Our insect behaviour group needs a steerable living insect: an adult Madagascar hissing cockroach with a radio backpack that recharges itself from sunlight. We want to send it through rubble mock-ups too tight for wheeled robots, then let it recover its charge without being caught. One experimenter steers it left or right from our existing bench transmitter, which uses an nRF24L01+ link. When no button is pressed, the animal must be left to itself.

The animal must still walk, feel its way and bend its body. Each of its seven abdominal joints bends 14° down and 12° up. It works in dry arenas and on dry days outdoors. The equipment is fitted once and worn for weeks, and a worn-out battery must be replaceable without heat near the animal.

We build it ourselves. Our workshop does small electronics and light prototyping, with one technician and no budget for moulds or press tools.

| Item | Target or limit |
|---|---|
| Built per year | 20 |
| Animal | 66 mm long, 8 g; thorax about 24 mm wide; feet span about 43 mm |
| Animal and equipment together | at most 18 g |
| Height above floor, walking | at most 42 mm |
| Width of equipment, walking | within the span of the feet |
| Electrical rating under control | 3.7 V nominal, 73.3 mW |
| Control time per charge | 2 h |
| Full recharge in full sun | at most 14 h |
| Time worn without refitting | 3 weeks |
| Steering | at least 60° towards the commanded side in one run |
| Parts cost, without animal and solar generator | at most €150 |

---

**1. What the animal can carry**

The limit of 18 g leaves 10 g for equipment on an 8 g animal. I aim for 8.2 g, so 16.2 g in all, or 0.159 N. The insect walks on three legs at a time, so each carries 0.159 / 3 = 0.053 N. A middle foot stands about 20 mm from its hip, which asks 0.053 × 20 ≈ 1 N·mm of the leg's muscles. There is no motor: the insect's own muscles do all the walking and turning.

**2. Steering through the cerci**

Pulsing the antennae could also turn the animal, but it needs them to feel its way. I pulse one cercus, the short sense organ on each side of the tail, and leave the head free.

- A 0.1 mm silver wire enters the tip of each cercus, 3 mm deep. Two ground wires enter the flanks of the fifth abdominal plate.
- Each wire is sealed by a bead of UV resin, 1.5 mm across.
- With some 10 kΩ of tissue and 330 Ω in series, 3.3 V drives 3.3 / 10,330 = 0.32 mA. I start at 50 Hz.
- The wires stand in free loops over the abdomen, so bending it doesn't pull them.

**3. Sunlight on a back that moves**

A rigid panel across the abdomen would stop it bending. A panel on top of the backpack would add height and shade the rest. I use a 4 µm organic solar film, bought finished from an outside clean room.

The first six plates are 5 mm long and slide up to about 2.4 mm over each other: 5.4 × (sin 14° + sin 12°). A film glued all over would have to change its length there by nearly half. Skin adhesive therefore holds only a band about 1 mm wide on each plate, and the film folds freely between the bands.

The film works at 0.95 V and 18 mA, or 17 mW. The converter passes on about 3.5 mA at cell voltage.

**4. Getting current off a 4 µm film**

Two gilded PET tabs, 0.05 mm thick, carry the current from the film's gold rails to the leads. Foot and lead lie on the same gilded face, so the foil needs gold on one side only. A 4 mm bend strains that gold by 0.025 / 4.025 = 0.6%. Polyimide tape over the tabs' feet runs on to the flanks, so a pull on a lead goes into the first plate and not into the film.

**5. Three small boards, not one**

The boards measure 33 × 18, 28 × 15 and 21 × 13 mm, about 1,290 mm² together. One flat board of that area, kept to the thorax's 24 mm, would be 54 mm long and would cover most of the film. I stack them 2 mm apart.

- **Controller, at the bottom:** an ATmega328P circuit on the common Pro Mini outline. The cost limit decides this, since the circuit and its programming leads are cheap and known.
- **Radio, in the middle:** the nRF24L01+ that the transmitter requires. Its antenna end faces the tail, 7 mm behind the cell.
- **Boost board, on top:** an LTC3105 steps the film's voltage up and ends the charge at 4.16 V. An LTC4070 guards the cell at 4.2 V.

The radio's 16 MHz crystal is 3.5 mm high and can't stand in a 2 mm gap. The boost board therefore sits 2.1 mm to the right of the controller's middle, and the crystal stands beside it.

**6. The cell stands on edge**

Two hours at 73.3 mW need 147 mWh. A 40 mAh pouch at 3.7 V holds 148 mWh, with nothing spare for ageing or for charging only to 4.16 V. I take one of 45 mAh, which holds 167 mWh and measures 18 × 12 × 3.5 mm. Laid flat under the controller with 0.5 mm of tape, it would lift everything above it by 4 mm. I stand it against the boards' left edges instead. The price is balance: 1.55 g at 12 mm from the middle shifts the 16.2 g total about 1.2 mm to the left.

The cell's leads leave at the front, where a free loop would stand about 10 mm ahead of the head and could snag, which would stop the animal in rubble. I cut them to about 25 mm, one at a time so that they can't short the cell. A strip of polyimide tape holds them down on the radio board's front, and from there they rise to their terminal about 2 mm ahead of the head.

**7. Screw terminals on a tiny board**

Soldered leads would save most of the 1.4 g that two terminal blocks weigh. But the cell must be replaceable without heat, so both cell and film end in screws.

A screw tightened with 0.15 N·m twists the top board. Two groups of pins, 16.9 mm apart, take 150 / 16.9 = 8.9 N each. At the rear are three brass pins, 0.5 mm square and 2 mm long between boards. Each bends with 8.9 / 3 × 1 / (0.5³ / 6) = 142 MPa, against some 350 MPa for the brass. At the front, two pins of the radio's header are left long and reach the top board. The stack must be held by its boards' edges while a screw is turned, so that the insect feels none of it.

**8. A mount for three moving plates**

A board glued straight on would touch only the crown of the domed back. A solid pad would lock the three thoracic plates together. I use a 1 mm plate, 20 × 17 mm, on 42 columns that are 2 mm square and cut to the shape of the back. They cover 168 of 340 mm². In elastic resin of Shore 50A, about 2 MPa, a 3 mm column gives 0.5 × 3 / (2 × 4) = 0.19 mm under 0.5 N.

**9. Making twenty a year**

- **Mount:** resin-printed on its flat top, so no support marks the tips. It is washed and fully cured before it touches skin.
- **Foam tapes and pad:** laser-cut from self-adhesive sheet, with 0.5 mm corners.
- **Tabs:** laser-cut, then bent hot over a form.
- **Boards:** FR4, etched, placed and reflowed; headers, crystal and terminals are soldered afterwards.
- **Bought:** animal, film, cell, headers, terminals, crystal, polyimide tape, wire and UV resin.

**10. Assembly and service**

1. Anaesthetise the insect with carbon dioxide and sand the wax lightly off its back.
2. Insert the four electrode wires and cure the beads.
3. Lay the film with the abdomen bent down, then fit the tabs and edge tape.
4. On the bench, build and test the backpack: controller, header and pad, radio, cell, boost board, and the tape over the cell's leads.
5. Glue the mount on with cyanoacrylate, tape the backpack to it, and join the electrode wires and film leads.
6. Let the animal rest for a day.

Once the electrode wires and film leads are freed, the backpack comes off at the foam tape while the mount stays on. The cell comes off with its two screws and its tapes.

**11. Check against the brief**

| Target | Verdict |
|---|---|
| 20 a year | Met: no piece that we make needs a mould or press tool |
| 18 g together | Met by estimate, 16.2 g; to be weighed |
| 42 mm high | Met: about 37 mm over the rear terminal |
| Within the feet's span | Met standing, where the wire loops reach about 19 mm from the middle and the feet 20 to 22 mm; the loops' sway in walking is to be tested |
| 3.7 V, 73.3 mW | Met by estimate, about 20 mA; to be measured |
| 2 h of control | To be tested: 45 × 3.7 / 73.3 = 2.3 h from a new and full cell, which leaves 12% of its charge for ageing and for charging only to 4.16 V; a timed run from 4.16 V must show that 2 h remain |
| 14 h recharge | To be tested: 45 / (3.5 − 0.06) ≈ 13 h, if the firmware sleeps at 0.06 mA and the folded film gives its full output |
| 3 weeks worn | To be tested |
| Cell replaced without heat | Met: it is held by two screws and self-adhesive tapes |
| Abdomen bends 14° down and 12° up | To be tested with the film and wires on |
| Still walks and feels its way | The antennae are free; walking under 8.2 g isn't shown, see the first weak spot |
| 60° turn | To be tested on animals |
| Left alone without a command | To be tested; the firmware must end the pulses |
| €150 | Not costed; the common controller circuit, stock connectors and tool-free pieces serve it, but the full parts list must be priced before release |

Weak spots:

- The load of 8.2 g is slightly more than the animal's own weight, and just past the 7 to 8 g that such insects carry. This stays open: the load must come under 8 g before a walking trial. Making the controller and radio boards 0.6 mm thick instead of 0.8 mm would save 1,014 mm² × 0.2 mm × 1.85 mg/mm³ = 0.38 g.
- An hour of control costs about six hours of sun.
- The boards are bare, so wet ground is out.
- Two of the mount's seven rows of columns land across seams between plates, where only the resin's give helps. Their 12 tips must stay free of glue, or they tie the plates together.
- The controller lies under the antenna, so radio range needs a trial.
- The leads at the front still reach about 2 mm ahead of the head, so they need a run through rubble.
- The electrode wires' loops stand about 20 mm off the abdomen and could snag too. Before that run they must be tacked down plate by plate, with slack between.

design.py (build123d, millimetres) builds the pieces and their assembly, and ends with product, the parts list, where each made piece names the folder of its shop programs. Its other words: bodies: what moves as one, the first standing still; joins: how the copies of a body hold; joints: a tree, each at 0 in the pose drawn; cables: drawn only; order: each copy with the way it comes from, and how far; show: about six seconds of the product at work; bends: pressed aside as the other moves; yearly: how many are made in a year; spec: the ratings, loads, sizes and flows of such a product; drives: what moves each axis. Part 1 of 2:

FILE: design.py
"""Cyborg cockroach: a living Madagascar hissing cockroach with a radio backpack and a solar film.

The insect is bought alive from a breeder, as one unit, and its own muscles walk it. Only its outside is drawn, link by link.
Mount, boards, tapes and contact tabs are made here. The bench transmitter is a controller of its own, linked only by radio, and is left out.
x is the insect's heading, y its left, z up.
"""
import functools
import itertools
import math
import random
from collections import namedtuple

from build123d import *


UP = (Align.CENTER, Align.CENTER, Align.MIN)
DOWN = (Align.CENTER, Align.CENTER, Align.MAX)
RIGHT, LEFT = -1, 1
SIDES = {"right": RIGHT, "left": LEFT}
PITCH = 2.54  # 0.1 inch grid of headers and terminal blocks

# The insect's joints: each link starts in a round condyle, which lies in a socket of the link before it.
MEMBRANE = 0.05
Hinge = namedtuple("Hinge", "condyle cap neck swing")  # radius of the condyle and of the cap round it; the notch for the link's neck; angles between the links
TROCHANTER = Hinge(0.9, 1.2, 1.4, (42, 150))
KNEE = Hinge(0.95, 1.2, 1.6, (40, 170))
FORE_KNEE = Hinge(0.6, 0.85, 1, (40, 170))
NOTCH_REACH, NOTCH_SPARE = 4, 5  # the notch runs so many degrees past the fold

# Thorax
WAIST = (-2, 0, 11.6)  # middle of the last thoracic plate's rim
DROOP = 12  # the abdomen's slope
# The metanotum's front section, and the mesonotum's three from rear to front: x, half width, height of the middle, half height
METANOTUM_FRONT = (6.5, 11.8, 12.6, 4.7)
MESONOTUM = ((6, 12.2, 12.6, 5.0), (10, 11.7, 12.7, 4.85), (14.5, 10.8, 12.7, 4.5))
PRONOTUM_AT, PRONOTUM, PRONOTUM_DIP = (14, 0, 12.7), (14, 11.3, 4.8), 4
HORN_AT, HORN_R = (23, 3, 14), 1.9  # the two humps of the pronotum
HOOD_AT, HOOD = (25.6, 0, 8.6), (3.7, 5.5, 4.8)  # hollow for the head
SCOOP_AT, SCOOP_R = (1.6, 4.4, 4.6), 3.2  # hollows for the hind coxae

# Head and antennae
NECK, NECK_R = (22.6, 0, 9.4), 1.7
NECK_SWING = {"tilt": (-25, 25), "lean": (-30, 25), "turn": (-25, 25)}  # to the left, up, and rolling
HEAD_AT, HEAD = (3.2, 0, -1.6), (2.5, 3.5, 3.8)  # from the neck
EYES_AT, EYES_R = (2.9, 2.3, -0.1), 1.2
JAWS_AT, JAWS_R = (2.8, 0, -4.5), 1.5
PALP_AT, PALP_OUT, PALP_L, PALP_D = (3.3, 1.2, -4.2), (35, -20), 3, (0.6, 0.4)
SCAPE_AT, SCAPE_R = (4.4, 3, -1.7), 0.6  # from the neck
SCAPE_L, SCAPE = 3.1, ((0, 0.5), (0.25, 0.55), (0.55, 0.9), (0.65, 0.6), (0.9, 0.7), (1, 0.55))  # the antenna's two stout first joints: share of the length, diameter
ANTENNA_SWEEP, ANTENNA_RISE, ANTENNA_TWIST = (0, 105), (-40, 55), (-10, 10)  # outward from straight ahead, and up from level
ANTENNA_POSE = {RIGHT: 48, LEFT: 88}
ANTENNA_D, ANTENNA_R, ANTENNA_ARC = (0.5, 0.2), 21, 48  # root and tip

# Abdomen: seven plates that nest in each other
PLATE_L = 5
RIMS = ((13.1, 5.3), (13.3, 5.4), (13.3, 5.4), (13, 5.3), (12.6, 4.9), (11.6, 4.3), (9.8, 3.5), (6.8, 2.5))  # half width, half height
PLATES = range(1, len(RIMS))
TAIL = PLATES[-1]
TAIL_L, TAIL_CAP = 3.6, 3
PLATE_STEP = 0.2  # each plate starts under the rim before it
PLATE_SWING = (-14, 12)
EAR = 1.6  # a rim reaches this far past the next hinge
PLATE_PLAY = 0.3  # between a rim and the next shoulder at the flanks
RIM_WALL, NOSE_IN, NOSE_BACK = (1, 0.5), (1.6, 1.2), 3.1  # how far socket and nose lie inside a rim, across and up; the nose's root
CERCUS_AT, CERCUS_OUT, CERCUS_L, CERCUS_D = (-5, 4.2, -0.5), 30, 2.4, (2.2, 1.8)
# Electrodes: the bare end of each silver wire lies in a hole that is pricked with an insect pin, and a bead of resin seals it
GROUND_PLATE, GROUND_X = 5, -3.1
PRICK_D, WIRE_DEEP = 0.25, 3
BEAD_D, BEAD_H, BEAD_SEAT, BEAD_SEAT_D = 1.5, 0.9, 0.4, 1.6
SILVER_D, SOLAR_LEAD_D = 0.1, 0.1
# Each wire stands in a free loop over the abdomen, through these places over these plates
STIMULUS_LOOP = {RIGHT: {1: (-13, -15, 23), 4: (-14, -19, 24), TAIL: (-7, -11, 7)}, LEFT: {1: (-11, 4, 26), 4: (-15, 3, 25), TAIL: (-7.5, 6.5, 7)}}
GROUND_LOOP = {RIGHT: {1: (-10, -15, 23), GROUND_PLATE: (-2, -16.5, 5)}, LEFT: {1: (-10, 3, 22), 4: (-3, 13, 11), GROUND_PLATE: (-2, 18, 1)}}

# Legs, as the right ones stand: hip, trochanter, knee, ankle
LEGS = {
    "fore": ((19, -5, 8.6), (17.6, -3.4, 3), (21.8, -7.8, 5.5), (22.2, -9.7, 2)),
    "middle": ((12.3, -5.5, 8.5), (8.2, -3.8, 3.3), (7.2, -11.6, 6), (0.2, -16.3, 2.4)),
    "hind": ((5.1, -5.5, 8), (-0.5, -3.9, 3.2), (-0.5, -11.7, 5), (-9.6, -11.7, 2.1)),
}
KNEES = {"fore": FORE_KNEE, "middle": KNEE, "hind": KNEE}
LEFT_STRIDE = {"fore": -10, "middle": -6, "hind": -8}  # the left hips' turn against the right ones'
# Each hip is a ball: the coxa swings forward, leans outward, and turns its knee forward
HIP_R, HIP_DISH = 1.8, (4.8, 0.6)  # the dish round its socket: radius, and height over the ball's middle
HIP_SWING = {"fore": ((-35, 55), (-15, 40), (-40, 40)), "middle": ((-18, 40), (-15, 35), (-30, 40)), "hind": ((-9, 35), (-15, 30), (-25, 25))}
# Oval sections of the links: share of the length, width in the plane of the leg, thickness
COXA = ((0, 2.2, 2.2), (0.25, 2.5, 2.9), (0.5, 2.4, 3.3), (0.75, 1.9, 2.6), (1, 1.6, 1.7))
FEMUR = {FORE_KNEE: ((0, 1.1, 1.1), (0.25, 1.3, 1.2), (0.5, 2, 1.5), (0.75, 1.8, 1.5), (1, 1.3, 1.3)),
         KNEE: ((0, 1.1, 1.1), (0.25, 1.5, 1.3), (0.5, 2.6, 1.9), (0.75, 2.5, 2.1), (1, 2.1, 2.1))}
TIBIA = {FORE_KNEE: ((0, 0.8, 0.8), (0.3, 0.9, 0.9), (0.6, 1.4, 1.3), (0.85, 1.5, 1.3), (1, 0.9, 0.9)),
         KNEE: ((0, 1.3, 1.3), (0.25, 1.6, 1.5), (0.5, 2.1, 1.9), (0.75, 2.3, 2), (0.9, 2.1, 1.8), (1, 1.1, 1.1))}
SPINES = {"fore": 2, "middle": 5, "hind": 5}  # in each row
SPINE_ROWS, SPINE_PITCH, SPINE_RAKE = (45, 135, 225, 315), 1.1, 38
SPINE_L, SPINE_D, SPINE_ROOT = {FORE_KNEE: 1.2, KNEE: 1.9}, (0.45, 0.08), 0.35
# The ankle is a ball too. Four beads make the tarsus; a fifth, with the pad and the two claws, bends on the last of them.
ANKLE_R, ANKLE_OUT = 0.55, 0.4  # the tibia ends so far short of the ball's middle
ANKLE_SWING = {"tilt": (-25, 45), "lean": (-25, 25), "turn": (-15, 15)}  # up, aside, and rolling
# Each tarsus: its heading outward from straight ahead, and the length and slope of each bead
TARSI = {
    "fore": (38, ((1.5, -48), (0.8, -22), (0.8, 12), (0.8, 25))),
    "middle": (95, ((1.8, -52), (0.9, -20), (0.8, -4), (0.8, 10))),
    "hind": (182, ((1.6, -40), (0.8, -25), (0.7, -10), (0.7, 10))),
}
TARSUS_R, TARSUS_WAIST = (0.5, 0.48, 0.45, 0.42), 0.35  # radii
TOE_L, PAD_R, TOE_SWING = 1.5, 0.45, (-45, 25)
CLAW_L, CLAW_D, CLAW_OUT = 1, (0.4, 0.08), 55

# Solar film: one unbroken sheet of 4 um, bonded in a narrow band on each plate and free between the bands.
# A flat sheet can't follow the domed back, so it puckers into long folds, and its slack crinkles as it happens to fall.
# It is laid with the abdomen bent down; most of the slack that this leaves lies in creases too fine to draw
# It is drawn ten times as thick, and as seven rigid lengths that meet along creases, so that it follows the plates
# Side by side on it lie a clear rim, the anode rail, the field of cells, the cathode rail and another rim; only the cells link the two rails.
FILM_T, GUM_T = 0.04, 0.03  # and the skin adhesive under it
FILM_FRONT = 1.5  # its front edge behind the first plate's front
BOND, FREE_SHARE = ((0.9, 1.9), (0.05, 0.3)), (0.3, 0.7)  # where a bonded band starts and ends ahead of its rim, and where the free band creases: least and most
RAIL_SPAN = 78  # degrees round the back
CELL_SPANS = {LEFT: (58, 58, 56, 56, 56, 54, 50, 42), RIGHT: (58, 58, 52, 50, 52, 52, 44, 36)}  # at each rim; the rails widen toward the tail
ANODE_WIDENS = 3  # behind this plate the anode takes half of the left margin too
RAIL_FOLD = (0, 0, 0.7, 0.5, 0.8, 0.4, 0.7, 0.2)  # the height of the fold in each rail, at each rim
# The long folds across the field of cells, from right to left: share of its span, and height at each rim
FOLDS = (
    (-0.8, (0, 0.5, 0.9, 0.7, 0.6, 0.8, 0.6, 0.2)),
    (-0.46, (0, 0.8, 1.1, 1, 1.1, 0.8, 0.3, 0.1)),
    (-0.12, (0, 1.1, 1.3, 1.1, 1.2, 1.1, 0.8, 0.3)),
    (0.22, (0, 0.7, 1.1, 1.4, 1.2, 1, 0.9, 0.1)),
    (0.64, (0, 0.8, 1.1, 1.2, 1, 1.1, 0.7, 0.3)),
)
FOLD_W, FOLD_DRIFT, FOLD_JOG = 0.07, 0.06, 0.024  # half a fold's width, and how far the folds wander and jog, as shares of the span
FOLD_WAVE = (3, 0.2)  # their wandering turns one radian in so many mm along the back, and in this share across it
FLATS = (-0.63, -0.29, 0.05, 0.43, 0.85)  # further lines of creases, between the folds
CRINKLE, CRINKLE_SEED = 0.7, 4  # the height of the small creases
MARGIN_W = {LEFT: (1.8, 3.3, 3, 3.6, 4.4, 5, 4.6, 1.6), RIGHT: (1.3, 1.5, 1.7, 1.7, 1.7, 1.6, 1.4, 0.8)}  # the clear rims stand off the flanks, at each rim
MARGIN_DROOP = {LEFT: 5, RIGHT: 35}
# Contact tabs: foil that is gilded on one face. Foot and lead both lie on that face, which the wide bend strains by 0.6 %.
TAB_T, TAB_BEND_R, TAB_R = 0.05, 4, 0.5
TAB_FOOT, TAB_NECK, TAB_FLAG = (1.8, 3.3), (1.5, 2), (9, 4.2)  # foot and flag: length and width; neck: width, and length past the bend
TAB_BEND = {LEFT: 74, RIGHT: 60}
TAB_AT = (-6.4, 69)  # the foot's rear edge on the first plate, and degrees round the back
EDGE_TAPE, EDGE_TAPE_T, EDGE_TAPE_SPAN = (1.2, 2.9), 0.05, 114  # over the film's front edge and both feet, and on to the flanks: from and to behind the plate's front
EDGE_TAPE_STEP, OVER_FOOT = 6, {54: 0.1, 60: 0.2, 66: 0.11, 72: 0.11, 78: 0.22, 84: 0.12}  # degrees, and the tape's lift where it crosses a foot

# Backpack
MOUNT_TOP, MOUNT_DIP = (11.5, 0, 19.5), 6
MOUNT_T = 1
MOUNT_RESIN = "elastic 50A"  # 2 MPa: a column gives 0.2 under 0.5 N, so the mount suits any back and lets its plates move
COLUMN, COLUMN_PITCH, COLUMNS, COLUMN_L = 2, 3, (7, 6), 5
STACK_SHIFT = 1  # the boards sit left of the mount's middle
TAPE_R = 0.5
MOUNT_TAPE = (19, 13, 1.2)  # thick enough to clear the solder tails
GAP = 2  # between two boards
PAD = (3, 8, GAP)  # foam spacer
BOARD_R, BOARD_HOLE = 0.5, 0.9
CONTROLLER = (33, 18, 0.8)  # Arduino Pro Mini outline and pin rows
RADIO, RADIO_AT = (28, 15, 0.8), (1.5, 1.5)
BOOST, BOOST_AT = (21, 13, 1), (1.6, -2.1)
RADIO_Z = CONTROLLER[2] + GAP
BOOST_Z = RADIO_Z + RADIO[2] + GAP
LOWER_PAD = (-10.5, 0)
LEFT_ROW = "TXO RXI RST GND D2 D3 D4 D5 D6 D7 D8 D9".split()
RIGHT_ROW = "RAW GND RST VCC A3 A2 A1 A0 D13 D12 D11 D10".split()
FRONT_ROW = "GND GND VCC RXI TXO DTR".split()
CONTROLLER_PINS = {
    "left": [(name, ((5 - k) * PITCH, 3 * PITCH)) for k, name in enumerate(LEFT_ROW)],
    "right": [(name, ((5 - k) * PITCH, -3 * PITCH)) for k, name in enumerate(RIGHT_ROW)],
    "front": [(name, (6 * PITCH, (k - 2.5) * PITCH)) for k, name in enumerate(FRONT_ROW)],
    "rear": [("GND", (-6 * PITCH, side * 1.5 * PITCH)) for side in (RIGHT, LEFT)],
}
RADIO_HEADER_X = 11.2  # the 2 x 4 header of nRF24L01 modules, which joins and locates radio and controller
HEADER_PIN, HEADER_HOLE = 0.64, 1
RADIO_PINS = {name: (RADIO_HEADER_X - k % 2 * PITCH, (k // 2 - 1.5) * PITCH) for k, name in enumerate("MISO IRQ SCK MOSI CE CSN GND VCC".split())}
LINK_PINS = {name: (x + RADIO_AT[0], y + RADIO_AT[1]) for name, (x, y) in RADIO_PINS.items()}  # the same on the controller
CRYSTAL_AT, CRYSTAL, CRYSTAL_LEGS, CRYSTAL_HOLE = (1.7, 5.1), (11, 4.65, 3.5), 4.88, 0.8  # HC-49/S
BLOCK, BLOCK_HOLE = (6.5, 5.6, 8.5), 1.2  # two-pole screw terminal at 2.54 mm
BLOCKS = {"solar": (-8.9, -2.8, 180), "cell": (8.9, -1.4, 0)}  # on the boost board, with the way that the wires leave
CLAMP_L, CLAMP_W, CLAMP_H, CLAMP_Z, CLAMP_TIGHT, ENTRY_D = 3, 2, 3.6, 1, 0.03, 1.6
# The boost board is soldered on five pins: a strip of three at the rear, and two of the radio's header, left long, at the front.
# A terminal's 0.15 N m puts 9 N on each group, and bends the pins with 140 of their brass's 350 MPa.
STRIP_AT, STRIP_PITCH, STRIP_PIN, STRIP_HOLE = (-8.3, 3), 2, 0.5, 0.8  # pin header at 2 mm
BOOST_PINS = {name: (STRIP_AT[0], STRIP_AT[1] + (1 - k) * STRIP_PITCH) for k, name in enumerate(("MPPC", "AUX", "GND"))}
STRIP_FEET = [(x + BOOST_AT[0] - RADIO_AT[0], y + BOOST_AT[1] - RADIO_AT[1]) for x, y in BOOST_PINS.values()]  # the same on the radio
LONG_PINS = [LINK_PINS[name] for name in ("MOSI", "CSN")]
ANCHORS = [(x - BOOST_AT[0], y - BOOST_AT[1]) for x, y in LONG_PINS]  # their pads on the boost board, which lead nowhere
CELL, CELL_BOARD_L, CELL_AT = (18, 3.5, 12), 4.5, (3.8, 11.25, 3)  # size 351218
CELL_SEAM = (1.8, 0.3, 0.15)  # where the pouch's folded seals end on its outer face: from the edge, wide, deep
CELL_TAPE = (15, 7.4, 0.5)
WRAP_T, WRAP_W, WRAP_RISE = 0.1, 10, 1  # the amber tape
# The tape over the cell's leads, on the radio board: where it starts and where it rises, its middle, its width, and the height under it
LEAD_TAPE_X, LEAD_TAPE_Y, LEAD_TAPE_W, LEAD_ROOM = (7.8, 12), 5.3, 3.6, 2

ABDOMEN = Location(WAIST, (0, -DROOP, 0))
MOUNT = Location(MOUNT_TOP, (0, MOUNT_DIP, 0))
STACK = MOUNT * Pos(0, STACK_SHIFT, MOUNT_TAPE[2])  # underside of the controller board
ON_RADIO = STACK * Pos(*RADIO_AT, RADIO_Z)
ON_BOOST = STACK * Pos(*BOOST_AT, BOOST_Z)
ON_CELL = STACK * Pos(CELL_AT)


def point(place, *local):
    return (place * Pos(*local)).position


def way(place, *local):
    return (point(place, *local) - place.position).normalized()


def polar(radius, angle):
    return radius * math.cos(math.radians(angle)), radius * math.sin(math.radians(angle))


def inset(half_axes, by):
    return half_axes[0] - by[0], half_axes[1] - by[1]


def ellipsoid(half_axes, place):
    with BuildPart() as egg:
        Sphere(1, rotation=(0, 90, 0))
        scale(by=half_axes, about=(0, 0, 0))
    return place * egg.part


def shaft(rows):
    """A body along x through oval sections: x, half width, height of the middle, half height."""
    with BuildPart() as body:
        for x, half_w, z, half_h in rows:
            with BuildSketch(Plane.YZ.offset(x)):
                with Locations((0, z)):
                    Ellipse(half_w, half_h)
        loft()
    return body.part


def limb(rows, length):
    """A link along x through oval sections: share of the length, width, thickness."""
    return shaft([(share * length, width / 2, 0, thickness / 2) for share, width, thickness in rows])


def pointing(at, direction):
    """A place whose z points that way."""
    return Location(Plane(at, z_dir=direction))


def notch(hinge, place):
    """The socket of a hinge about z, with the notch that the next link's neck sweeps between its two angles from x."""
    start, end = hinge.swing[0] - NOTCH_SPARE, hinge.swing[1]
    with BuildPart() as room:
        with BuildSketch():
            Polygon((0, 0), *[polar(NOTCH_REACH, start + (end - start) * k / 4) for k in range(5)], align=None)
            for angle in (start, end):
                Rectangle(NOTCH_REACH, hinge.neck, rotation=angle, align=(Align.MIN, Align.CENTER))
        extrude(amount=hinge.neck / 2, both=True)
        Sphere(hinge.condyle + MEMBRANE)
    return place * room.part


# ---------------------------------------------------------------- thorax and head

ON_NECK = Pos(NECK)


def scape(side):
    """An antenna's root on the head; x runs along it, and it curves inward toward -y."""
    x, y, z = SCAPE_AT
    return Location(Plane((x, side * y, z), x_dir=(1, 0, 0), z_dir=(0, 0, side))) * Rot(0, 0, ANTENNA_POSE[side])


@functools.cache
def thorax_skin():
    with BuildPart() as skin:
        with BuildSketch(Plane(WAIST, x_dir=(0, 1, 0), z_dir=way(ABDOMEN, 1, 0, 0))):
            Ellipse(*RIMS[0])
        x, half_w, z, half_h = METANOTUM_FRONT
        with BuildSketch(Plane.YZ.offset(x)):
            with Locations((0, z)):
                Ellipse(half_w, half_h)
        loft()
        add(shaft(MESONOTUM))
        place = Location(PRONOTUM_AT, (0, PRONOTUM_DIP, 0))
        add(split(ellipsoid(PRONOTUM, place), Plane.YZ.offset(PRONOTUM_AT[0]), mode=Mode.PRIVATE))
        x, y, z = HORN_AT
        with Locations((x, y, z), (x, -y, z)):
            Sphere(HORN_R, rotation=(0, 90, 0))
    return skin.part


def socket(n, place):
    """The mouth that takes the nose of plate n, about the hinge at place."""
    with BuildPart() as room:
        with BuildSketch(Plane.YZ.offset(MEMBRANE)):
            Ellipse(*inset(RIMS[n - 1], RIM_WALL))
        extrude(amount=-2 * EAR)
    return place * room.part


def hip_socket():
    """A hip's socket in its shallow dish, which is open below."""
    wide, high = HIP_DISH
    with BuildPart() as room:
        with Locations((0, 0, high)):
            Cone(wide, HIP_R + high, HIP_R, align=DOWN)
        Sphere(HIP_R + MEMBRANE)
    return room.part


def make_thorax():
    dish = hip_socket()
    with BuildPart() as thorax:
        add(thorax_skin())
        add(socket(1, on_plate(1)), mode=Mode.SUBTRACT)
        add(ellipsoid(HOOD, Pos(HOOD_AT)), mode=Mode.SUBTRACT)
        with Locations(NECK):
            Sphere(NECK_R + MEMBRANE, mode=Mode.SUBTRACT)
        with Locations(*[(SCOOP_AT[0], side * SCOOP_AT[1], SCOOP_AT[2]) for side in (RIGHT, LEFT)]):
            Sphere(SCOOP_R, rotation=(0, 90, 0), mode=Mode.SUBTRACT)
        for leg in STANCE.values():
            add(Pos(leg.hip.position) * dish, mode=Mode.SUBTRACT)
    return thorax.part


def make_head():
    with BuildPart() as head:
        add(ellipsoid(HEAD, Pos(HEAD_AT)))
        Sphere(NECK_R, rotation=(0, 90, 0))
        with Locations(JAWS_AT):
            Sphere(JAWS_R)
        for side in (RIGHT, LEFT):
            with Locations((EYES_AT[0], side * EYES_AT[1], EYES_AT[2])):
                Sphere(EYES_R, rotation=(90, 0, 0))
            with Locations(Location((PALP_AT[0], side * PALP_AT[1], PALP_AT[2]), (side * PALP_OUT[0], PALP_OUT[1], 0))):
                Cone(PALP_D[1] / 2, PALP_D[0] / 2, PALP_L, align=DOWN)
            with Locations(scape(side)):
                Sphere(SCAPE_R + MEMBRANE, rotation=(0, 90, 0), mode=Mode.SUBTRACT)
    return head.part


def make_scape():
    with BuildPart() as part:
        with BuildSketch():
            Polygon((0, 0), (SCAPE_L, 0), *[(share * SCAPE_L, d / 2) for share, d in SCAPE[::-1]], align=None)
        revolve(axis=Axis.X)
        Sphere(SCAPE_R)
    return part.part


def make_antenna():
    """In the scape's coordinates; it tapers, and the tip curves inward."""
    root, tip = ANTENNA_D
    with BuildLine() as curve:
        JernArc((SCAPE_L, 0), (1, 0), ANTENNA_R, -ANTENNA_ARC)
    with BuildPart() as antenna:
        for share in (0, 0.25, 0.5, 0.75, 1):
            with BuildSketch(Plane(curve.line @ share, x_dir=(0, 0, 1), z_dir=curve.line % share)):
                Circle((root + (tip - root) * share) / 2)
        loft()
    return antenna.part


# ---------------------------------------------------------------- abdomen

def on_plate(n):
    """Plate n has its origin on its own hinge."""
    return ABDOMEN * Pos(EAR - (n - 1) * PLATE_L, 0, 0)


def plate_length(n):
    return TAIL_L if n == TAIL else PLATE_L


def girth(n, x):
    """Half width and half height of plate n at x."""
    t = (-EAR - x) / plate_length(n)
    return tuple((front - PLATE_STEP) * (1 - t) + rear * t for front, rear in zip(RIMS[n - 1], RIMS[n]))


def cercus(side):
    """The tip of a cercus on the tail plate; z points out of it."""
    x, y, z = CERCUS_AT
    out = polar(1, 180 - side * CERCUS_OUT)
    return Location(Plane((x, side * y, z), z_dir=(*out, 0))) * Pos(0, 0, CERCUS_L)


def ground_site(side):
    """The seat of a ground electrode on the fifth plate's flank; z points out of it."""
    return Location(Plane((GROUND_X, side * (girth(GROUND_PLATE, GROUND_X)[0] - BEAD_SEAT), -0.6), x_dir=(1, 0, 0), z_dir=(0, side, 0)))


def shoulder(n, tilt):
    """Plate n's shoulder stands clear of the rim before it at the flanks, and lands on it at the crown or the belly at that tilt."""
    high = math.copysign(RIMS[n - 1][1] - PLATE_STEP, tilt)
    ridge, crown = Vector(-EAR - PLATE_PLAY, 0, 0), point(Rot(0, -tilt, 0), -EAR, 0, high)
    return Plane(ridge, x_dir=(0, 1, 0), z_dir=Vector(0, high, 0).cross(crown - ridge))


def nose(n):
    """The front of plate n, which slides under the rim before it."""
    with BuildPart() as part:
        with BuildSketch(Plane.YZ.offset(-NOSE_BACK)):
            Ellipse(*inset(RIMS[n - 1], NOSE_IN))
        extrude(amount=NOSE_BACK + EAR)
        for tilt in PLATE_SWING:
            split(bisect_by=Plane(Rot(0, -tilt, 0) * Location(Plane.YZ)), keep=Keep.BOTTOM)
    return part.part


def abdominal_plate(n):
    front, rear = -EAR, -EAR - plate_length(n)
    with BuildPart() as plate:
        for x in (front, rear):
            with BuildSketch(Plane.YZ.offset(x)):
                Ellipse(*girth(n, x))
        loft()
        for tilt in PLATE_SWING:
            split(bisect_by=shoulder(n, tilt), keep=Keep.BOTTOM)
        add(nose(n))
        if n < TAIL:
            add(socket(n + 1, Pos(-PLATE_L, 0, 0)), mode=Mode.SUBTRACT)
        else:
            cap = ellipsoid((TAIL_CAP, *inset(RIMS[n], (PLATE_STEP, PLATE_STEP))), Pos(rear + 0.3, 0, 0))
            add(split(cap, Plane.YZ.offset(rear + 0.2), Keep.BOTTOM, mode=Mode.PRIVATE))
            with Locations(cercus(RIGHT), cercus(LEFT)):
                Cone(CERCUS_D[0] / 2, CERCUS_D[1] / 2, CERCUS_L, align=DOWN)
                Cylinder(PRICK_D / 2, WIRE_DEEP, align=DOWN, mode=Mode.SUBTRACT)
        if n == GROUND_PLATE:
            with Locations(ground_site(RIGHT), ground_site(LEFT)):
                Cylinder(BEAD_SEAT_D / 2, 1, align=UP, mode=Mode.SUBTRACT)
                Box(front - GROUND_X, BEAD_SEAT_D, 1, align=(Align.MIN, Align.CENTER, Align.MIN), mode=Mode.SUBTRACT)  # open to the shoulder
                Cylinder(PRICK_D / 2, WIRE_DEEP, align=DOWN, mode=Mode.SUBTRACT)
    return plate.part


def make_plate_1():
    return abdominal_plate(1)


def make_plate_2():
    return abdominal_plate(2)


def make_plate_3():
    return abdominal_plate(3)


def make_plate_4():
    return abdominal_plate(4)


def make_plate_5():
    return abdominal_plate(5)


def make_plate_6():
    return abdominal_plate(6)


def make_tail():
    return abdominal_plate(TAIL)


def make_resin_bead():
    with BuildPart() as bead:
        Cylinder(BEAD_D / 2, BEAD_H, align=UP)
        fillet(bead.edges().group_by(Axis.Z)[-1], 0.5)
        Hole(SILVER_D / 2)
    return bead.part


# ---------------------------------------------------------------- legs

def beads(name):
    """The ankle and the middle of each bead of a tarsus, in its upright plane: x along the floor, y up."""
    return list(itertools.accumulate((Vector(polar(*bead)) for bead in TARSI[name][1]), initial=Vector()))


class Leg:
    """The places of one leg's links; each lies along its x and bends about its z. Left and right share all links but the coxa."""

    def __init__(self, name, side):
        hip, *rest = [Vector(x, -side * y, z) for x, y, z in LEGS[name]]
        self.stride = LEFT_STRIDE[name] if side == LEFT else 0
        self.hip = Location(hip, (0, 0, -side * self.stride))
        trochanter, knee, ankle = [point(self.hip, p - hip) for p in rest]
        axis = (trochanter - knee).cross(ankle - knee).normalized()
        self.coxa_l, self.femur_l, self.tibia_l = (trochanter - hip).length, (knee - trochanter).length, (ankle - knee).length
        self.coxa = Location(Plane(hip, x_dir=trochanter - hip, z_dir=(trochanter - hip).cross(knee - trochanter)))
        self.femur = Location(Plane(trochanter, x_dir=knee - trochanter, z_dir=axis))
        self.tibia = Location(Plane(knee, x_dir=ankle - knee, z_dir=axis))
        self.trochanter = self.coxa * Location((self.coxa_l, 0, 0), (0, 180, 0))
        self.femur_angle = (hip - trochanter).get_angle(knee - trochanter)
        self.knee_angle = (trochanter - knee).get_angle(ankle - knee)
        self.tarsus = Location(ankle, (0, 0, side * (TARSI[name][0] - self.stride))) * Rot(90, 0, 0)
        last = self.tarsus * Pos(beads(name)[-1])
        self.toe = last * Rot(0, 0, math.degrees(math.asin((PAD_R - last.position.Z) / TOE_L)))  # the pad is on the floor


STANCE = {(leg, side): Leg(leg, side) for leg in LEGS for side in (RIGHT, LEFT)}


def coxa(name):
    """The right coxa, with its origin in the hip's ball."""
    leg = STANCE[name, RIGHT]
    own = leg.hip.inverse()
    with BuildPart() as part:
        Sphere(HIP_R)
        add(own * leg.coxa * limb(COXA, leg.coxa_l))
        with Locations(own * leg.trochanter):
            Sphere(TROCHANTER.cap)
        add(notch(TROCHANTER, own * leg.trochanter), mode=Mode.SUBTRACT)
    return part.part


def left_coxa(name):
    with BuildPart() as part:
        add(coxa(name))
        mirror(about=Plane.XZ, mode=Mode.REPLACE)
    return part.part


def femur(name):
    length, knee = STANCE[name, RIGHT].femur_l, KNEES[name]
    end = Location((length, 0, 0), (0, 0, 180))
    with BuildPart() as part:
        Sphere(TROCHANTER.condyle)
        add(limb(FEMUR[knee], length))
        with Locations(end):
            Sphere(knee.cap)
        add(notch(knee, end), mode=Mode.SUBTRACT)
    return part.part


def tibia(name):
    length, knee = STANCE[name, RIGHT].tibia_l, KNEES[name]
    with BuildPart() as part:
        Sphere(knee.condyle)
        add(limb(TIBIA[knee], length - ANKLE_OUT))
        roots = [pointing((length - ANKLE_OUT - SPINE_L[knee] - k * SPINE_PITCH, SPINE_ROOT, 0), polar(1, SPINE_RAKE)) for k in range(SPINES[name])]
        with Locations(*[Rot(row, 0, 0) * root for row in SPINE_ROWS for root in roots]):
            Cone(SPINE_D[0] / 2, SPINE_D[1] / 2, SPINE_L[knee], align=UP)
        with Locations((length, 0, 0)):
            Sphere(ANKLE_R + MEMBRANE, mode=Mode.SUBTRACT)
    return part.part


def tarsus(name):
    """Each bead widens from a waist to its round end; the last of these ends belongs to the toe, which turns on it."""
    middles = beads(name)
    with BuildPart() as part:
        Sphere(ANKLE_R)
        for start, end, radius in zip(middles, middles[1:], TARSUS_R):
            with Locations(pointing(start, end - start)):
                Cone(TARSUS_WAIST, radius - MEMBRANE, (end - start).length, align=UP)
            with Locations(end):
                if end is middles[-1]:
                    Sphere(radius + MEMBRANE, mode=Mode.SUBTRACT)
                else:
                    Sphere(radius)
    return part.part


def make_toe():
    """The last link of every foot, with the sticky pad between its two claws."""
    with BuildPart() as toe:
        Sphere(TARSUS_R[-1])
        with Locations(Plane.YZ):
            Cone(TARSUS_WAIST - MEMBRANE, TARSUS_WAIST, TOE_L, align=UP)
        with Locations((TOE_L, 0, 0)):
            Sphere(PAD_R)
            for side in (RIGHT, LEFT):
                Cone(CLAW_D[0] / 2, CLAW_D[1] / 2, CLAW_L, rotation=(0, 90 + side * CLAW_OUT, 0), align=UP)
    return toe.part


def make_right_fore_coxa():
    return coxa("fore")


def make_right_middle_coxa():
    return coxa("middle")


def make_right_hind_coxa():
    return coxa("hind")


def make_left_fore_coxa():
    return left_coxa("fore")


def make_left_middle_coxa():
    return left_coxa("middle")


def make_left_hind_coxa():
    return left_coxa("hind")


def make_fore_femur():
    return femur("fore")


def make_middle_femur():
    return femur("middle")


def make_hind_femur():
    return femur("hind")


def make_fore_tibia():
    return tibia("fore")


def make_middle_tibia():
    return tibia("middle")


def make_hind_tibia():
    return tibia("hind")


def make_fore_tarsus():
    return tarsus("fore")


def make_middle_tarsus():
    return tarsus("middle")


def make_hind_tarsus():
    return tarsus("hind")


# ---------------------------------------------------------------- solar film

def on_back(n, x, angle, lift=0.0):
    """A point over plate n, so many degrees round from the middle of the back, and the way out there."""
    half_w, half_h = girth(n, x)
    z, y = polar(1, angle)
    out = Vector(0, y / half_w, z / half_h).normalized()
    return Vector(x, y * half_w, z * half_h) + out * lift, out


def on_abdomen(n, x, angle, lift=0.0):
    """The same point in the abdomen's coordinates."""
    return on_back(n, x, angle, lift)[0] + Vector(EAR - (n - 1) * PLATE_L, 0, 0)


def between_rims(sizes, n, x):
    """A size that is given at each rim, at x on plate n."""
    return sizes[n - 1] + (sizes[n] - sizes[n - 1]) * (-EAR - x) / plate_length(n)


# The lines of creases that run along the film, from right to left. Each has its strip, its side or share of that strip, and the fold that it tops.
FIELD = sorted([(share + k * FOLD_W, None if k else heights) for share, heights in FOLDS for k in (-1, 0, 1)] + [(share, None) for share in (RIGHT, *FLATS, LEFT)])
BORDER = [("rail", 0.2, RAIL_FOLD), ("rail", 0.4, None), ("rail", 0.75, None), ("rail", 1, None), ("margin", 0.5, None), ("margin", 1, None)]
CREASES = [*[(strip, -share, fold) for strip, share, fold in BORDER[::-1]], *[("cells", *line) for line in FIELD], *BORDER]
ROWS = 3  # of corners on each plate: in the free band, and at the bonded band's front and rear


@functools.cache
def film_corners():
    """The corners of the film's facets, row by row from the front."""
    chance, rows = random.Random(CRINKLE_SEED), []
    for n in PLATES:
        rim = -EAR - plate_length(n)
        bands = [[rim + chance.uniform(*ahead) for ahead in BOND] for _ in CREASES]
        for row in range(ROWS):
            rows.append([])
            for (strip, share, heights), (front, rear) in zip(CREASES, bands):
                side = LEFT if share > 0 else RIGHT
                free = -EAR + (front + EAR) * chance.uniform(*FREE_SHARE)
                x = ((-EAR - FILM_FRONT, -EAR - EDGE_TAPE[1], rear) if n == 1 else (free, front, rear))[row]
                span = between_rims(CELL_SPANS[side], n, x)
                lift = PLATE_STEP + CRINKLE * chance.random() ** 3 if row == 0 and n > 1 else GUM_T * (n > 1)
                if heights and (n > 1 or x == rear):  # the film lies flat under the edge tape
                    lift += between_rims(heights, n, x) * chance.uniform(0.6, 1)
                if strip == "cells":
                    back = n * PLATE_L - x
                    drift = FOLD_DRIFT * math.sin(back / FOLD_WAVE[0] + share / FOLD_WAVE[1]) + chance.uniform(-FOLD_JOG, FOLD_JOG)
                    corner = on_abdomen(n, x, (share + drift * (1 - share ** 4)) * span, lift)
                elif strip == "rail":
                    corner = on_abdomen(n, x, side * span + share * (RAIL_SPAN - span), min(lift, PLATE_STEP) if share == side else lift)
                else:
                    out, down = polar(abs(share) * between_rims(MARGIN_W[side], n, x), MARGIN_DROOP[side])
                    corner = on_abdomen(n, x, side * RAIL_SPAN) + Vector(0, side * out, CRINKLE * chance.random() / 2 - down)
                rows[-1].append(corner)
    return rows


@functools.cache
def film_facets():
    """The film's triangles, as rows and lines of their corners, by strip and by the plate that carries them."""
    chance, facets = random.Random(CRINKLE_SEED), {}
    bands = [range(ROWS * n - 1, ROWS * n + 2) for n in PLATES[:-1]]
    even = [bands[0][-1], *[band[1] for band in bands[1:-1]], bands[-1][0]]
    for line, (right, left) in enumerate(itertools.pairwise(CREASES)):
        kind, share, _ = right if right[1] < 0 else left
        if kind == "margin" or kind == "rail" and abs(share) == 1:
            starts = ends = even
        else:  # two lengths meet along creases that slant to and fro in the free band between them
            starts = [chance.choice(band) for band in bands] if right[2] else ends
            ends = [chance.choice([row for row in band if abs(row - start) == 1]) for band, start in zip(bands, starts)]
        for row in range(2 * (kind == "margin"), ROWS * TAIL - 1):  # the margins start behind the tabs
            gilded = kind == "rail" or left == BORDER[-2] and row > ROWS * ANODE_WIDENS
            strip = ("anode" if share > 0 else "cathode") if gilded else kind
            ring = [(row, line), (row, line + 1), (row + 1, line + 1), (row + 1, line)] * 2
            first = next((end < start for start, end in zip(starts, ends) if row == min(start, end)), chance.randrange(2))
            for facet in (ring[first:first + 3], ring[first + 2:first + 5]):
                n = 1 + sum(any(r > seam[k - line] for r, k in facet) for seam in zip(starts, ends))
                facets.setdefault((strip, n), []).append(facet)
    return facets


def film(strip, n, side=0):
    """That strip of the film on plate n: its facets, thickened upward and toward its side."""
    corners, up = film_corners(), Vector(0, side, 1).normalized() * FILM_T
    facets = film_facets()[strip, n]
    sides = [(facet[k - 1], facet[k]) for facet in facets for k in range(3)]
    under = [[corners[row][line] for row, line in facet] for facet in facets]
    rim = [[corners[row][line] for row, line in edge] for edge in sides if edge[::-1] not in sides]
    skins = [*[facet[::-1] for facet in under], *[[p + up for p in facet] for facet in under], *[[p, q, q + up, p + up] for p, q in rim]]
    with BuildPart() as part:
        add([Solid(Shell(faces)) for faces in Face.sew_faces([Face(Wire.make_polygon(skin)) for skin in skins])], clean=False)
    return part.part


def make_film_cells(n):
    return film("cells", n)


def make_film_anode(n):
    return film("anode", n, LEFT)


def make_film_cathode(n):
    return film("cathode", n, RIGHT)


def make_film_margins(n):
    return film("margin", n)


def on_flag(side):
    """The gilded face of a tab at the end of its bend."""
    return Pos(0, 0, TAB_BEND_R + TAB_T) * Rot(0, -TAB_BEND[side], 0) * Pos(0, 0, -TAB_BEND_R - TAB_T)


def contact_tab(side):
    """The gilded face of the foot lies on z = 0 behind x = 0; neck and flag curve up from it. Foot and flag reach forward from y = 0."""
    neck_w, neck_l = TAB_NECK
    forward = Align.MIN if side == LEFT else Align.MAX
    with BuildPart() as tab:
        Box(*TAB_FOOT, TAB_T, align=(Align.MAX, forward, Align.MIN))
        with BuildSketch(Plane.YZ):
            Rectangle(neck_w, TAB_T, align=(forward, Align.MIN))
        revolve(axis=Axis((0, 0, TAB_BEND_R + TAB_T), (0, -1, 0)), revolution_arc=TAB_BEND[side])
        with BuildSketch(Plane(on_flag(side))):
            Rectangle(neck_l + TAB_R, neck_w, align=(Align.MIN, forward))
            with Locations((neck_l, 0)):
                RectangleRounded(*TAB_FLAG, TAB_R, align=(Align.MIN, forward))
        extrude(amount=TAB_T)
    return tab.part


def make_anode_tab():
    return contact_tab(LEFT)


def make_cathode_tab():
    return contact_tab(RIGHT)


def on_tab(side):
    x, angle = TAB_AT
    at, out = on_back(1, x, side * angle, FILM_T)
    return on_plate(1) * Location(Plane(at, x_dir=Vector(0, -out.Z, out.Y) * side, z_dir=out)) * Pos(TAB_FOOT[0] / 2, 0, 0)


def make_edge_tape():
    """It takes the pull of the tabs past the film into the first plate."""
    lifts = {a: OVER_FOOT.get(abs(a), FILM_T * (abs(a) < RAIL_SPAN)) for a in range(-EDGE_TAPE_SPAN, EDGE_TAPE_SPAN + 1, EDGE_TAPE_STEP)}
    with BuildPart() as part:
        sections = []
        for back in EDGE_TAPE:
            inner, outer = [[on_abdomen(1, -EAR - back, a, lift + over) for a, lift in lifts.items()] for over in (0, EDGE_TAPE_T)]
            curves = [Edge.make_spline(row, parameters=list(range(len(row)))) for row in (inner, outer)]
            sections.append(Wire([*curves, Edge.make_line(inner[0], outer[0]), Edge.make_line(inner[-1], outer[-1])]))
        add(Solid.make_loft(sections, ruled=True))
    return part.part


# ---------------------------------------------------------------- backpack

def make_mount():
    size = [(count - 1) * COLUMN_PITCH + COLUMN for count in COLUMNS]
    with BuildPart() as mount:
        with BuildSketch(Plane.XY.offset(-MOUNT_T)):
            with GridLocations(COLUMN_PITCH, COLUMN_PITCH, *COLUMNS):
                Rectangle(COLUMN, COLUMN)
        extrude(amount=-COLUMN_L)
        add(MOUNT.inverse() * thorax_skin(), mode=Mode.SUBTRACT)  # the tips follow the three thoracic plates
        Box(*size, MOUNT_T, align=DOWN)
    return mount.part


def tape(length, width, thickness):
    with BuildPart() as patch:
        with BuildSketch():
            RectangleRounded(length, width, TAPE_R)
        extrude(amount=thickness)
    return patch.part


def make_mount_tape():
    return tape(*MOUNT_TAPE)


def make_spacer_pad():
    return tape(*PAD)


def make_cell_tape():
    return tape(*CELL_TAPE)


def bare_board(size, *holes):
    with BuildPart() as board:
        with BuildSketch():
            RectangleRounded(*size[:2], BOARD_R)
            for d, places in holes:
                with Locations(*places):
                    Circle(d / 2, mode=Mode.SUBTRACT)
        extrude(amount=size[2])
    return board.part


def make_controller_board():
    return bare_board(CONTROLLER, (BOARD_HOLE, [at for row in CONTROLLER_PINS.values() for _, at in row]), (HEADER_HOLE, LINK_PINS.values()))


def make_radio_board():
    x, y = CRYSTAL_AT
    return bare_board(RADIO, (HEADER_HOLE, RADIO_PINS.values()), (STRIP_HOLE, STRIP_FEET), (CRYSTAL_HOLE, [(x + s * CRYSTAL_LEGS / 2, y) for s in (-1, 1)]))


def make_boost_board():
    poles = [(x, y + s * PITCH / 2) for x, y, _ in BLOCKS.values() for s in (-1, 1)]
    return bare_board(BOOST, (STRIP_HOLE, BOOST_PINS.values()), (HEADER_HOLE, ANCHORS), (BLOCK_HOLE, poles))


def make_header_pins():
    """In the controller's coordinates; clipped flush with the boards that they end in."""
    with BuildPart() as pins:
        with Locations(*LINK_PINS.values()):
            Box(HEADER_PIN, HEADER_PIN, RADIO_Z + RADIO[2], align=UP)
        with Locations(*LONG_PINS):
            Box(HEADER_PIN, HEADER_PIN, BOOST_Z + BOOST[2], align=UP)
    return pins.part


def make_header_bar():
    with BuildPart() as bar:
        with BuildSketch(Plane.XY.offset(CONTROLLER[2])):
            with Locations((RADIO_AT[0] + RADIO_HEADER_X - PITCH / 2, RADIO_AT[1])):
                RectangleRounded(2 * PITCH, 4 * PITCH, 0.4)
            with Locations(*LINK_PINS.values()):
                Rectangle(HEADER_PIN, HEADER_PIN, mode=Mode.SUBTRACT)
        extrude(amount=GAP)
    return bar.part


def make_strip_pins():
    """In the boost board's coordinates; clipped flush with both boards."""
    with BuildPart() as pins:
        with Locations(*[(*at, BOOST[2]) for at in BOOST_PINS.values()]):
            Box(STRIP_PIN, STRIP_PIN, BOOST[2] + GAP + RADIO[2], align=DOWN)
    return pins.part


def make_strip_bar():
    with BuildPart() as bar:
        with BuildSketch():
            with Locations(STRIP_AT):
                RectangleRounded(STRIP_PITCH, len(BOOST_PINS) * STRIP_PITCH, 0.3)
            with Locations(*BOOST_PINS.values()):
                Rectangle(STRIP_PIN, STRIP_PIN, mode=Mode.SUBTRACT)
        extrude(amount=-GAP)
    return bar.part


def make_crystal():
    length, width, high = CRYSTAL
    with BuildPart() as crystal:
        with BuildSketch():
            SlotOverall(length - 0.8, width - 0.8)
        extrude(amount=high)
        fillet(crystal.edges().group_by(Axis.Z)[-1], 0.5)
        with BuildSketch():
            SlotOverall(length, width)
        extrude(amount=0.5)
        with GridLocations(CRYSTAL_LEGS, 0, 2, 1):
            Cylinder(0.22, RADIO[2] + 0.3, align=DOWN)
    return crystal.part


def make_terminal_housing():
    """Two poles at 2.54 mm; the wires leave along x."""
    deep, wide, high = BLOCK
    with BuildPart() as housing:
        with BuildSketch(Plane.XZ):
            Polygon((-deep / 2, 0), (deep / 2, 0), (deep / 2, 5), (2, high), (-2, high), (-deep / 2, 6), align=None)
        extrude(amount=wide / 2, both=True)
        fillet(housing.edges().filter_by(Axis.Y).group_by(Axis.Z)[-1], 0.5)
        with GridLocations(0, PITCH, 1, 2):
            Box(CLAMP_L, CLAMP_W, CLAMP_Z + CLAMP_H, align=UP, mode=Mode.SUBTRACT)
            Cylinder(CLAMP_W / 2, high, align=UP, mode=Mode.SUBTRACT)
            with Locations((deep / 2, 0, CLAMP_Z + CLAMP_H / 2)):
                Box(deep - CLAMP_L, CLAMP_W - 0.2, 2.4, mode=Mode.SUBTRACT)
    return housing.part


def make_terminal_clamp():
    with BuildPart() as clamp:
        with Locations((0, 0, CLAMP_Z)):
            Box(CLAMP_L + CLAMP_TIGHT, CLAMP_W, CLAMP_H, align=UP)
            Cylinder(CLAMP_W / 2 - 0.05, BLOCK[2] - CLAMP_Z - 0.7, align=UP)
            Cylinder(0.45, CLAMP_Z + BOOST[2], align=DOWN)  # clipped flush under the board
        with Locations((0, 0, BLOCK[2] - 0.7)):
            Box(0.4, CLAMP_W, 1, mode=Mode.SUBTRACT)
        with Locations((1, 0, CLAMP_Z + CLAMP_H / 2)):
            Cylinder(ENTRY_D / 2, 3, rotation=(0, 90, 0), mode=Mode.SUBTRACT)
    return clamp.part


def on_block(name, pole=0):
    x, y, turn = BLOCKS[name]
    return ON_BOOST * Pos(x, y + pole * PITCH / 2, BOOST[2]) * Rot(0, 0, turn)


def make_cell_pouch():
    length, thick, high = CELL
    with BuildPart() as pouch:
        with Locations((-CELL_BOARD_L / 2, 0, 0)):
            Box(length - CELL_BOARD_L, thick, high)
        fillet(pouch.edges().filter_by(Axis.X), 0.9)
        fillet(pouch.faces().sort_by(Axis.X)[0].edges(), 0.4)
        inward, wide, deep = CELL_SEAM
        with Locations(*[(0, thick / 2, s * (high / 2 - inward)) for s in (-1, 1)]):
            Box(length, 2 * deep, wide, mode=Mode.SUBTRACT)
    return pouch.part


def make_cell_protection():
    length, thick, high = CELL
    with BuildPart() as board:
        with Locations(((length - CELL_BOARD_L) / 2, 0, 0)):
            Box(CELL_BOARD_L, thick, high)
        fillet(board.edges().filter_by(Axis.X), 0.9)
        fillet(board.faces().sort_by(Axis.X)[-1].edges(), 0.5)
    return board.part


def make_amber_tape():
    """Laid over the crystal's can and up the cell's face; its origin is the crystal's."""
    near, top = -(CRYSTAL[1] - 0.8) / 2, CRYSTAL[2]
    far = CELL_AT[1] - CELL[1] / 2 - RADIO_AT[1] - CRYSTAL_AT[1]
    with BuildPart() as wrap:
        with BuildSketch(Plane.YZ) as section:
            Polygon((near, 1), (near, top), (far, top), (far, top + WRAP_RISE), (far - WRAP_T, top + WRAP_RISE),
                    (far - WRAP_T, top + WRAP_T), (near - WRAP_T, top + WRAP_T), (near - WRAP_T, 1), align=None)
            for (y, z), r in (((near, top), 0.5), ((near - WRAP_T, top + WRAP_T), 0.5 + WRAP_T), ((far, top), 0.5 + WRAP_T), ((far - WRAP_T, top + WRAP_T), 0.5)):
                fillet(section.vertices().sort_by_distance((y, z, 0))[0], r)
        extrude(amount=WRAP_W / 2, both=True)
    return wrap.part


def make_lead_tape():
    """Laid from the radio board's top over the cell's leads and down the board's front edge."""
    (start, rise), front, top = LEAD_TAPE_X, RADIO[0] / 2, RADIO[2]
    high = top + LEAD_ROOM
    with BuildPart() as strip:
        with BuildSketch(Plane.XZ):
            Polygon((start, top), (rise, top), (rise, high), (front, high), (front, 0),
                    (front + WRAP_T, 0), (front + WRAP_T, high + WRAP_T), (rise - WRAP_T, high + WRAP_T), (rise - WRAP_T, top + WRAP_T), (start, top + WRAP_T), align=None)
        extrude(amount=LEAD_TAPE_W / 2, both=True)
    return strip.part


ON_CRYSTAL = Pos(*CRYSTAL_AT, RADIO[2])
ELECTRODES = [on_plate(TAIL) * cercus(side) for side in (RIGHT, LEFT)] + [on_plate(GROUND_PLATE) * ground_site(side) for side in (RIGHT, LEFT)]

if __name__ == "__main__":
    stub, antenna = make_scape(), make_antenna()
    femurs = make_fore_femur(), make_middle_femur(), make_hind_femur()
    tibiae = make_fore_tibia(), make_middle_tibia(), make_hind_tibia()
    tarsi = make_fore_tarsus(), make_middle_tarsus(), make_hind_tarsus()
    toe, bead = make_toe(), make_resin_bead()
    housing, clamp = make_terminal_housing(), make_terminal_clamp()
    assembly = Compound(children=[
        Location() * make_thorax(),  # Thorax-1
        ON_NECK * make_head(),  # Head-1
        *[ON_NECK * scape(side) * stub for side in (RIGHT, LEFT)],  # Scape
        *[ON_NECK * scape(side) * antenna for side in (RIGHT, LEFT)],  # Antenna
        on_plate(1) * make_plate_1(),  # Plate 1-1
        on_plate(2) * make_plate_2(),  # Plate 2-1
        on_plate(3) * make_plate_3(),  # Plate 3-1
        on_plate(4) * make_plate_4(),  # Plate 4-1
        on_plate(5) * make_plate_5(),  # Plate 5-1
        on_plate(6) * make_plate_6(),  # Plate 6-1
        on_plate(TAIL) * make_tail(),  # Tail-1
        STANCE["fore", RIGHT].hip * make_right_fore_coxa(),  # Right fore coxa-1
        STANCE["fore", LEFT].hip * make_left_fore_coxa(),  # Left fore coxa-1
        STANCE["middle", RIGHT].hip * make_right_middle_coxa(),  # Right middle coxa-1
        STANCE["middle", LEFT].hip * make_left_middle_coxa(),  # Left middle coxa-1
        STANCE["hind", RIGHT].hip * make_right_hind_coxa(),  # Right hind coxa-1
        STANCE["hind", LEFT].hip * make_left_hind_coxa(),  # Left hind coxa-1
        *[STANCE["fore", side].femur * femurs[0] for side in (RIGHT, LEFT)],  # Fore femur
        *[STANCE["middle", side].femur * femurs[1] for side in (RIGHT, LEFT)],  # Middle femur
        *[STANCE["hind", side].femur * femurs[2] for side in (RIGHT, LEFT)],  # Hind femur
        *[STANCE["fore", side].tibia * tibiae[0] for side in (RIGHT, LEFT)],  # Fore tibia
        *[STANCE["middle", side].tibia * tibiae[1] for side in (RIGHT, LEFT)],  # Middle tibia
        *[STANCE["hind", side].tibia * tibiae[2] for side in (RIGHT, LEFT)],  # Hind tibia
        *[STANCE["fore", side].tarsus * tarsi[0] for side in (RIGHT, LEFT)],  # Fore tarsus
        *[STANCE["middle", side].tarsus * tarsi[1] for side in (RIGHT, LEFT)],  # Middle tarsus
        *[STANCE["hind", side].tarsus * tarsi[2] for side in (RIGHT, LEFT)],  # Hind tarsus
        *[leg.toe * toe for leg in STANCE.values()],  # Toe
        *[place * bead for place in ELECTRODES],  # Resin bead
        ABDOMEN * make_film_cells(1),  # Film cells 1-1
        ABDOMEN * make_film_cells(2),  # Film cells 2-1
        ABDOMEN * make_film_cells(3),  # Film cells 3-1
        ABDOMEN * make_film_cells(4),  # Film cells 4-1
        ABDOMEN * make_film_cells(5),  # Film cells 5-1
        ABDOMEN * make_film_cells(6),  # Film cells 6-1
        ABDOMEN * make_film_cells(7),  # Film cells 7-1

        ABDOMEN * make_film_anode(1),  # Film anode 1-1
        ABDOMEN * make_film_anode(2),  # Film anode 2-1
        ABDOMEN * make_film_anode(3),  # Film anode 3-1
        ABDOMEN * make_film_anode(4),  # Film anode 4-1
        ABDOMEN * make_film_anode(5),  # Film anode 5-1
        ABDOMEN * make_film_anode(6),  # Film anode 6-1
        ABDOMEN * make_film_anode(7),  # Film anode 7-1
        ABDOMEN * make_film_cathode(1),  # Film cathode 1-1
        ABDOMEN * make_film_cathode(2),  # Film cathode 2-1
        ABDOMEN * make_film_cathode(3),  # Film cathode 3-1
        ABDOMEN * make_film_cathode(4),  # Film cathode 4-1
        ABDOMEN * make_film_cathode(5),  # Film cathode 5-1
        ABDOMEN * make_film_cathode(6),  # Film cathode 6-1
        ABDOMEN * make_film_cathode(7),  # Film cathode 7-1
        ABDOMEN * make_film_margins(1),  # Film margins 1-1
        ABDOMEN * make_film_margins(2),  # Film margins 2-1
        ABDOMEN * make_film_margins(3),  # Film margins 3-1
        ABDOMEN * make_film_margins(4),  # Film margins 4-1
        ABDOMEN * make_film_margins(5),  # Film margins 5-1
        ABDOMEN * make_film_margins(6),  # Film margins 6-1
        ABDOMEN * make_film_margins(7),  # Film margins 7-1
        ABDOMEN * make_edge_tape(),  # Edge tape-1
        on_tab(LEFT) * make_anode_tab(),  # Anode tab-1
        on_tab(RIGHT) * make_cathode_tab(),  # Cathode tab-1
        MOUNT * make_mount(),  # Mount-1
        STACK * Pos(0, 0, -MOUNT_TAPE[2]) * make_mount_tape(),  # Mount tape-1
        STACK * make_controller_board(),  # Controller board-1
        STACK * make_header_bar(),  # Header bar-1
        STACK * make_header_pins(),  # Header pins-1
        STACK * Pos(*LOWER_PAD, RADIO_Z - GAP) * make_spacer_pad(),  # Spacer pad-1
        ON_RADIO * make_radio_board(),  # Radio board-1
        ON_RADIO * ON_CRYSTAL * make_crystal(),  # Crystal-1
        ON_BOOST * make_strip_bar(),  # Strip bar-1
        ON_BOOST * make_strip_pins(),  # Strip pins-1
        ON_BOOST * make_boost_board(),  # Boost board-1
        *[on_block(name) * housing for name in BLOCKS],  # Terminal housing
        *[on_block(name, pole) * clamp for name in BLOCKS for pole in (-1, 1)],  # Terminal clamp
        ON_CELL * Pos(0, -CELL[1] / 2, 0.3) * Rot(90, 0, 0) * make_cell_tape(),  # Cell tape-1
        ON_CELL * make_cell_pouch(),  # Cell pouch-1
        ON_CELL * make_cell_protection(),  # Cell protection-1
        ON_RADIO * ON_CRYSTAL * make_amber_tape(),  # Amber tape-1
        ON_RADIO * Pos(0, LEAD_TAPE_Y, 0) * make_lead_tape(),  # Lead tape-1
    ])


# ---------------------------------------------------------------- product

def made(name, material, finish, **more):
    return {name: {"folder": name.lower().replace(" ", "_"), "material": material, "finish": finish, **more}}


def bought(name, unit, material, finish, grams, **more):
    return {name: {"bought": unit, "material": material, "finish": finish, "grams": grams, **more}}


BLACK_SHELL, BROWN_SHELL = "#1b1512 plastic", "#3a2213 plastic"  # the cuticle's colour and gloss
HOST = "live Madagascar hissing cockroach (Gromphadorhina portentosa), adult, 66 mm, 8 g, from a breeder"
# The weight of each link: an adult's 8 g, shared out by volume
HOST_GRAMS = {"Thorax": 3.16, "Head": 0.13, "Scape": 0.001, "Antenna": 0.001, "Toe": 0.001}
PLATE_GRAMS = (0.71, 0.73, 0.72, 0.68, 0.6, 0.47, 0.33)
LEG_GRAMS = {"fore": (0.035, 0.01, 0.004, 0.002), "middle": (0.038, 0.018, 0.019, 0.002), "hind": (0.041, 0.018, 0.019, 0.002)}
# The film is no catalogue part: it comes finished from a clean room, where it is coated layer by layer
FILM = "organic solar film module 4 um, 3 cells in series, 1.9 V 23 mA, 17 mW"
LIPO = "lithium polymer pouch cell 351218, 3.7 V, 45 mAh, with protection board and leads"
HEADER = "pin header 2x4, 2.54 mm pitch, straight, low bar of 2 mm"
STRIP = "pin header 1x3, 2 mm pitch, straight"
TERMINAL = "screw terminal block, 2 poles, 2.54 mm, 150 V 6 A"
PLATE_NAMES = {n: "Tail" if n == TAIL else f"Plate {n}" for n in PLATES}
FILM_STRIPS = {"cells": ("polyimide and organic layers", "#45494a metal", 0.0006), "anode": ("polyimide and gold", "#7a6a30 metal", 0.0001),
               "cathode": ("polyimide and gold", "#7a6a30 metal", 0.0001), "margins": ("polyimide", "clear", 0.0001)}  # the grams of 4 um
FILM_COPIES = {n: [f"Film {strip} {n}-1" for strip in FILM_STRIPS] for n in PLATES}


def living(name, grams, finish=BLACK_SHELL, **more):
    return bought(name, HOST, "chitin and living tissue", finish, grams, **more)


def leg_links(word, leg):
    return [f"{word.title()} {leg} coxa", *[f"{leg.title()} {link}" for link in ("femur", "tibia", "tarsus")]]


pieces = {}
for entry in (
    *[living(name, grams, flexible=name == "Antenna") for name, grams in HOST_GRAMS.items()],
    *[living(PLATE_NAMES[n], grams, BROWN_SHELL if n < TAIL else BLACK_SHELL) for n, grams in zip(PLATES, PLATE_GRAMS)],
    *[living(name, grams) for leg in LEGS for word in SIDES for name, grams in zip(leg_links(word, leg), LEG_GRAMS[leg])],
    made("Mount", "resin", "#8d8d88 plastic", grade=MOUNT_RESIN),
    made("Mount tape", "foam", "grey foam"), made("Spacer pad", "foam", "black foam"), made("Cell tape", "foam", "grey foam"),
    made("Controller board", "FR4", "#1d3f6e plastic"), made("Radio board", "FR4", "black plastic"), made("Boost board", "FR4", "#1d5a40 plastic"),
    made("Anode tab", "PET", "gold", flexible=True), made("Cathode tab", "PET", "gold", flexible=True),
    *[bought(f"Film {strip} {n}", FILM, *kind, flexible=True) for strip, kind in FILM_STRIPS.items() for n in PLATES],
    bought("Edge tape", "polyimide adhesive tape, cut to a strip", "polyimide", "#463c1e plastic", 0.004, flexible=True),
    bought("Header bar", HEADER, "PA6", "black plastic", 0.13), bought("Header pins", HEADER, "brass", "gold", 0.1),
    bought("Strip bar", STRIP, "PA6", "black plastic", 0.03), bought("Strip pins", STRIP, "brass", "gold", 0.025),
    bought("Resin bead", "UV-curing epoxy resin, one drop", "resin", "clear", 0.002),
    bought("Crystal", "quartz crystal 16 MHz, HC-49/S", "steel", "nickel", 0.45),
    bought("Terminal housing", TERMINAL, "PA6", "#2468b4 plastic", 0.25), bought("Terminal clamp", TERMINAL, "brass", "nickel", 0.22),
    bought("Cell pouch", LIPO, "foil pouch, lithium polymer", "silver foil", 1.3), bought("Cell protection", LIPO, "circuit board under polyimide tape", "#cdc23c plastic", 0.25),
    bought("Amber tape", "polyimide adhesive tape, 10 mm wide", "polyimide", "#c27a14 plastic", 0.01, flexible=True),
    bought("Lead tape", "polyimide adhesive tape, cut to 3.6 mm wide", "polyimide", "#c27a14 plastic", 0.005, flexible=True),
):
    pieces |= entry

bodies = {"thorax": ["Thorax-1"]}
joins, joints = [], []


def put(copies, place=Location(), towards=(0, 0, 1), travel=12):
    return {"put": copies, "from": way(place, *towards), "travel": travel}


def group(name, *steps):
    return {"group": name, "steps": list(steps)}


def joint(name, on, copies, at, axis, swing, **more):
    """A joint of the insect, which moves a new body: a hinge, or a ball if it has three swings. The muscles between its two links move and hold it."""
    bodies[name] = copies
    joints.append({"name": name, "type": "ball" if isinstance(swing, dict) else "hinge", "on": on, "moves": name, "at": at, "axis": axis, "range": swing,
                   "holds_by": [bodies[on][0], copies[0]], **more})


def counted(swing, start=0, sense=1):
    """A swing counted from start, in that sense."""
    return sorted(round(sense * (a - start), 1) for a in swing)
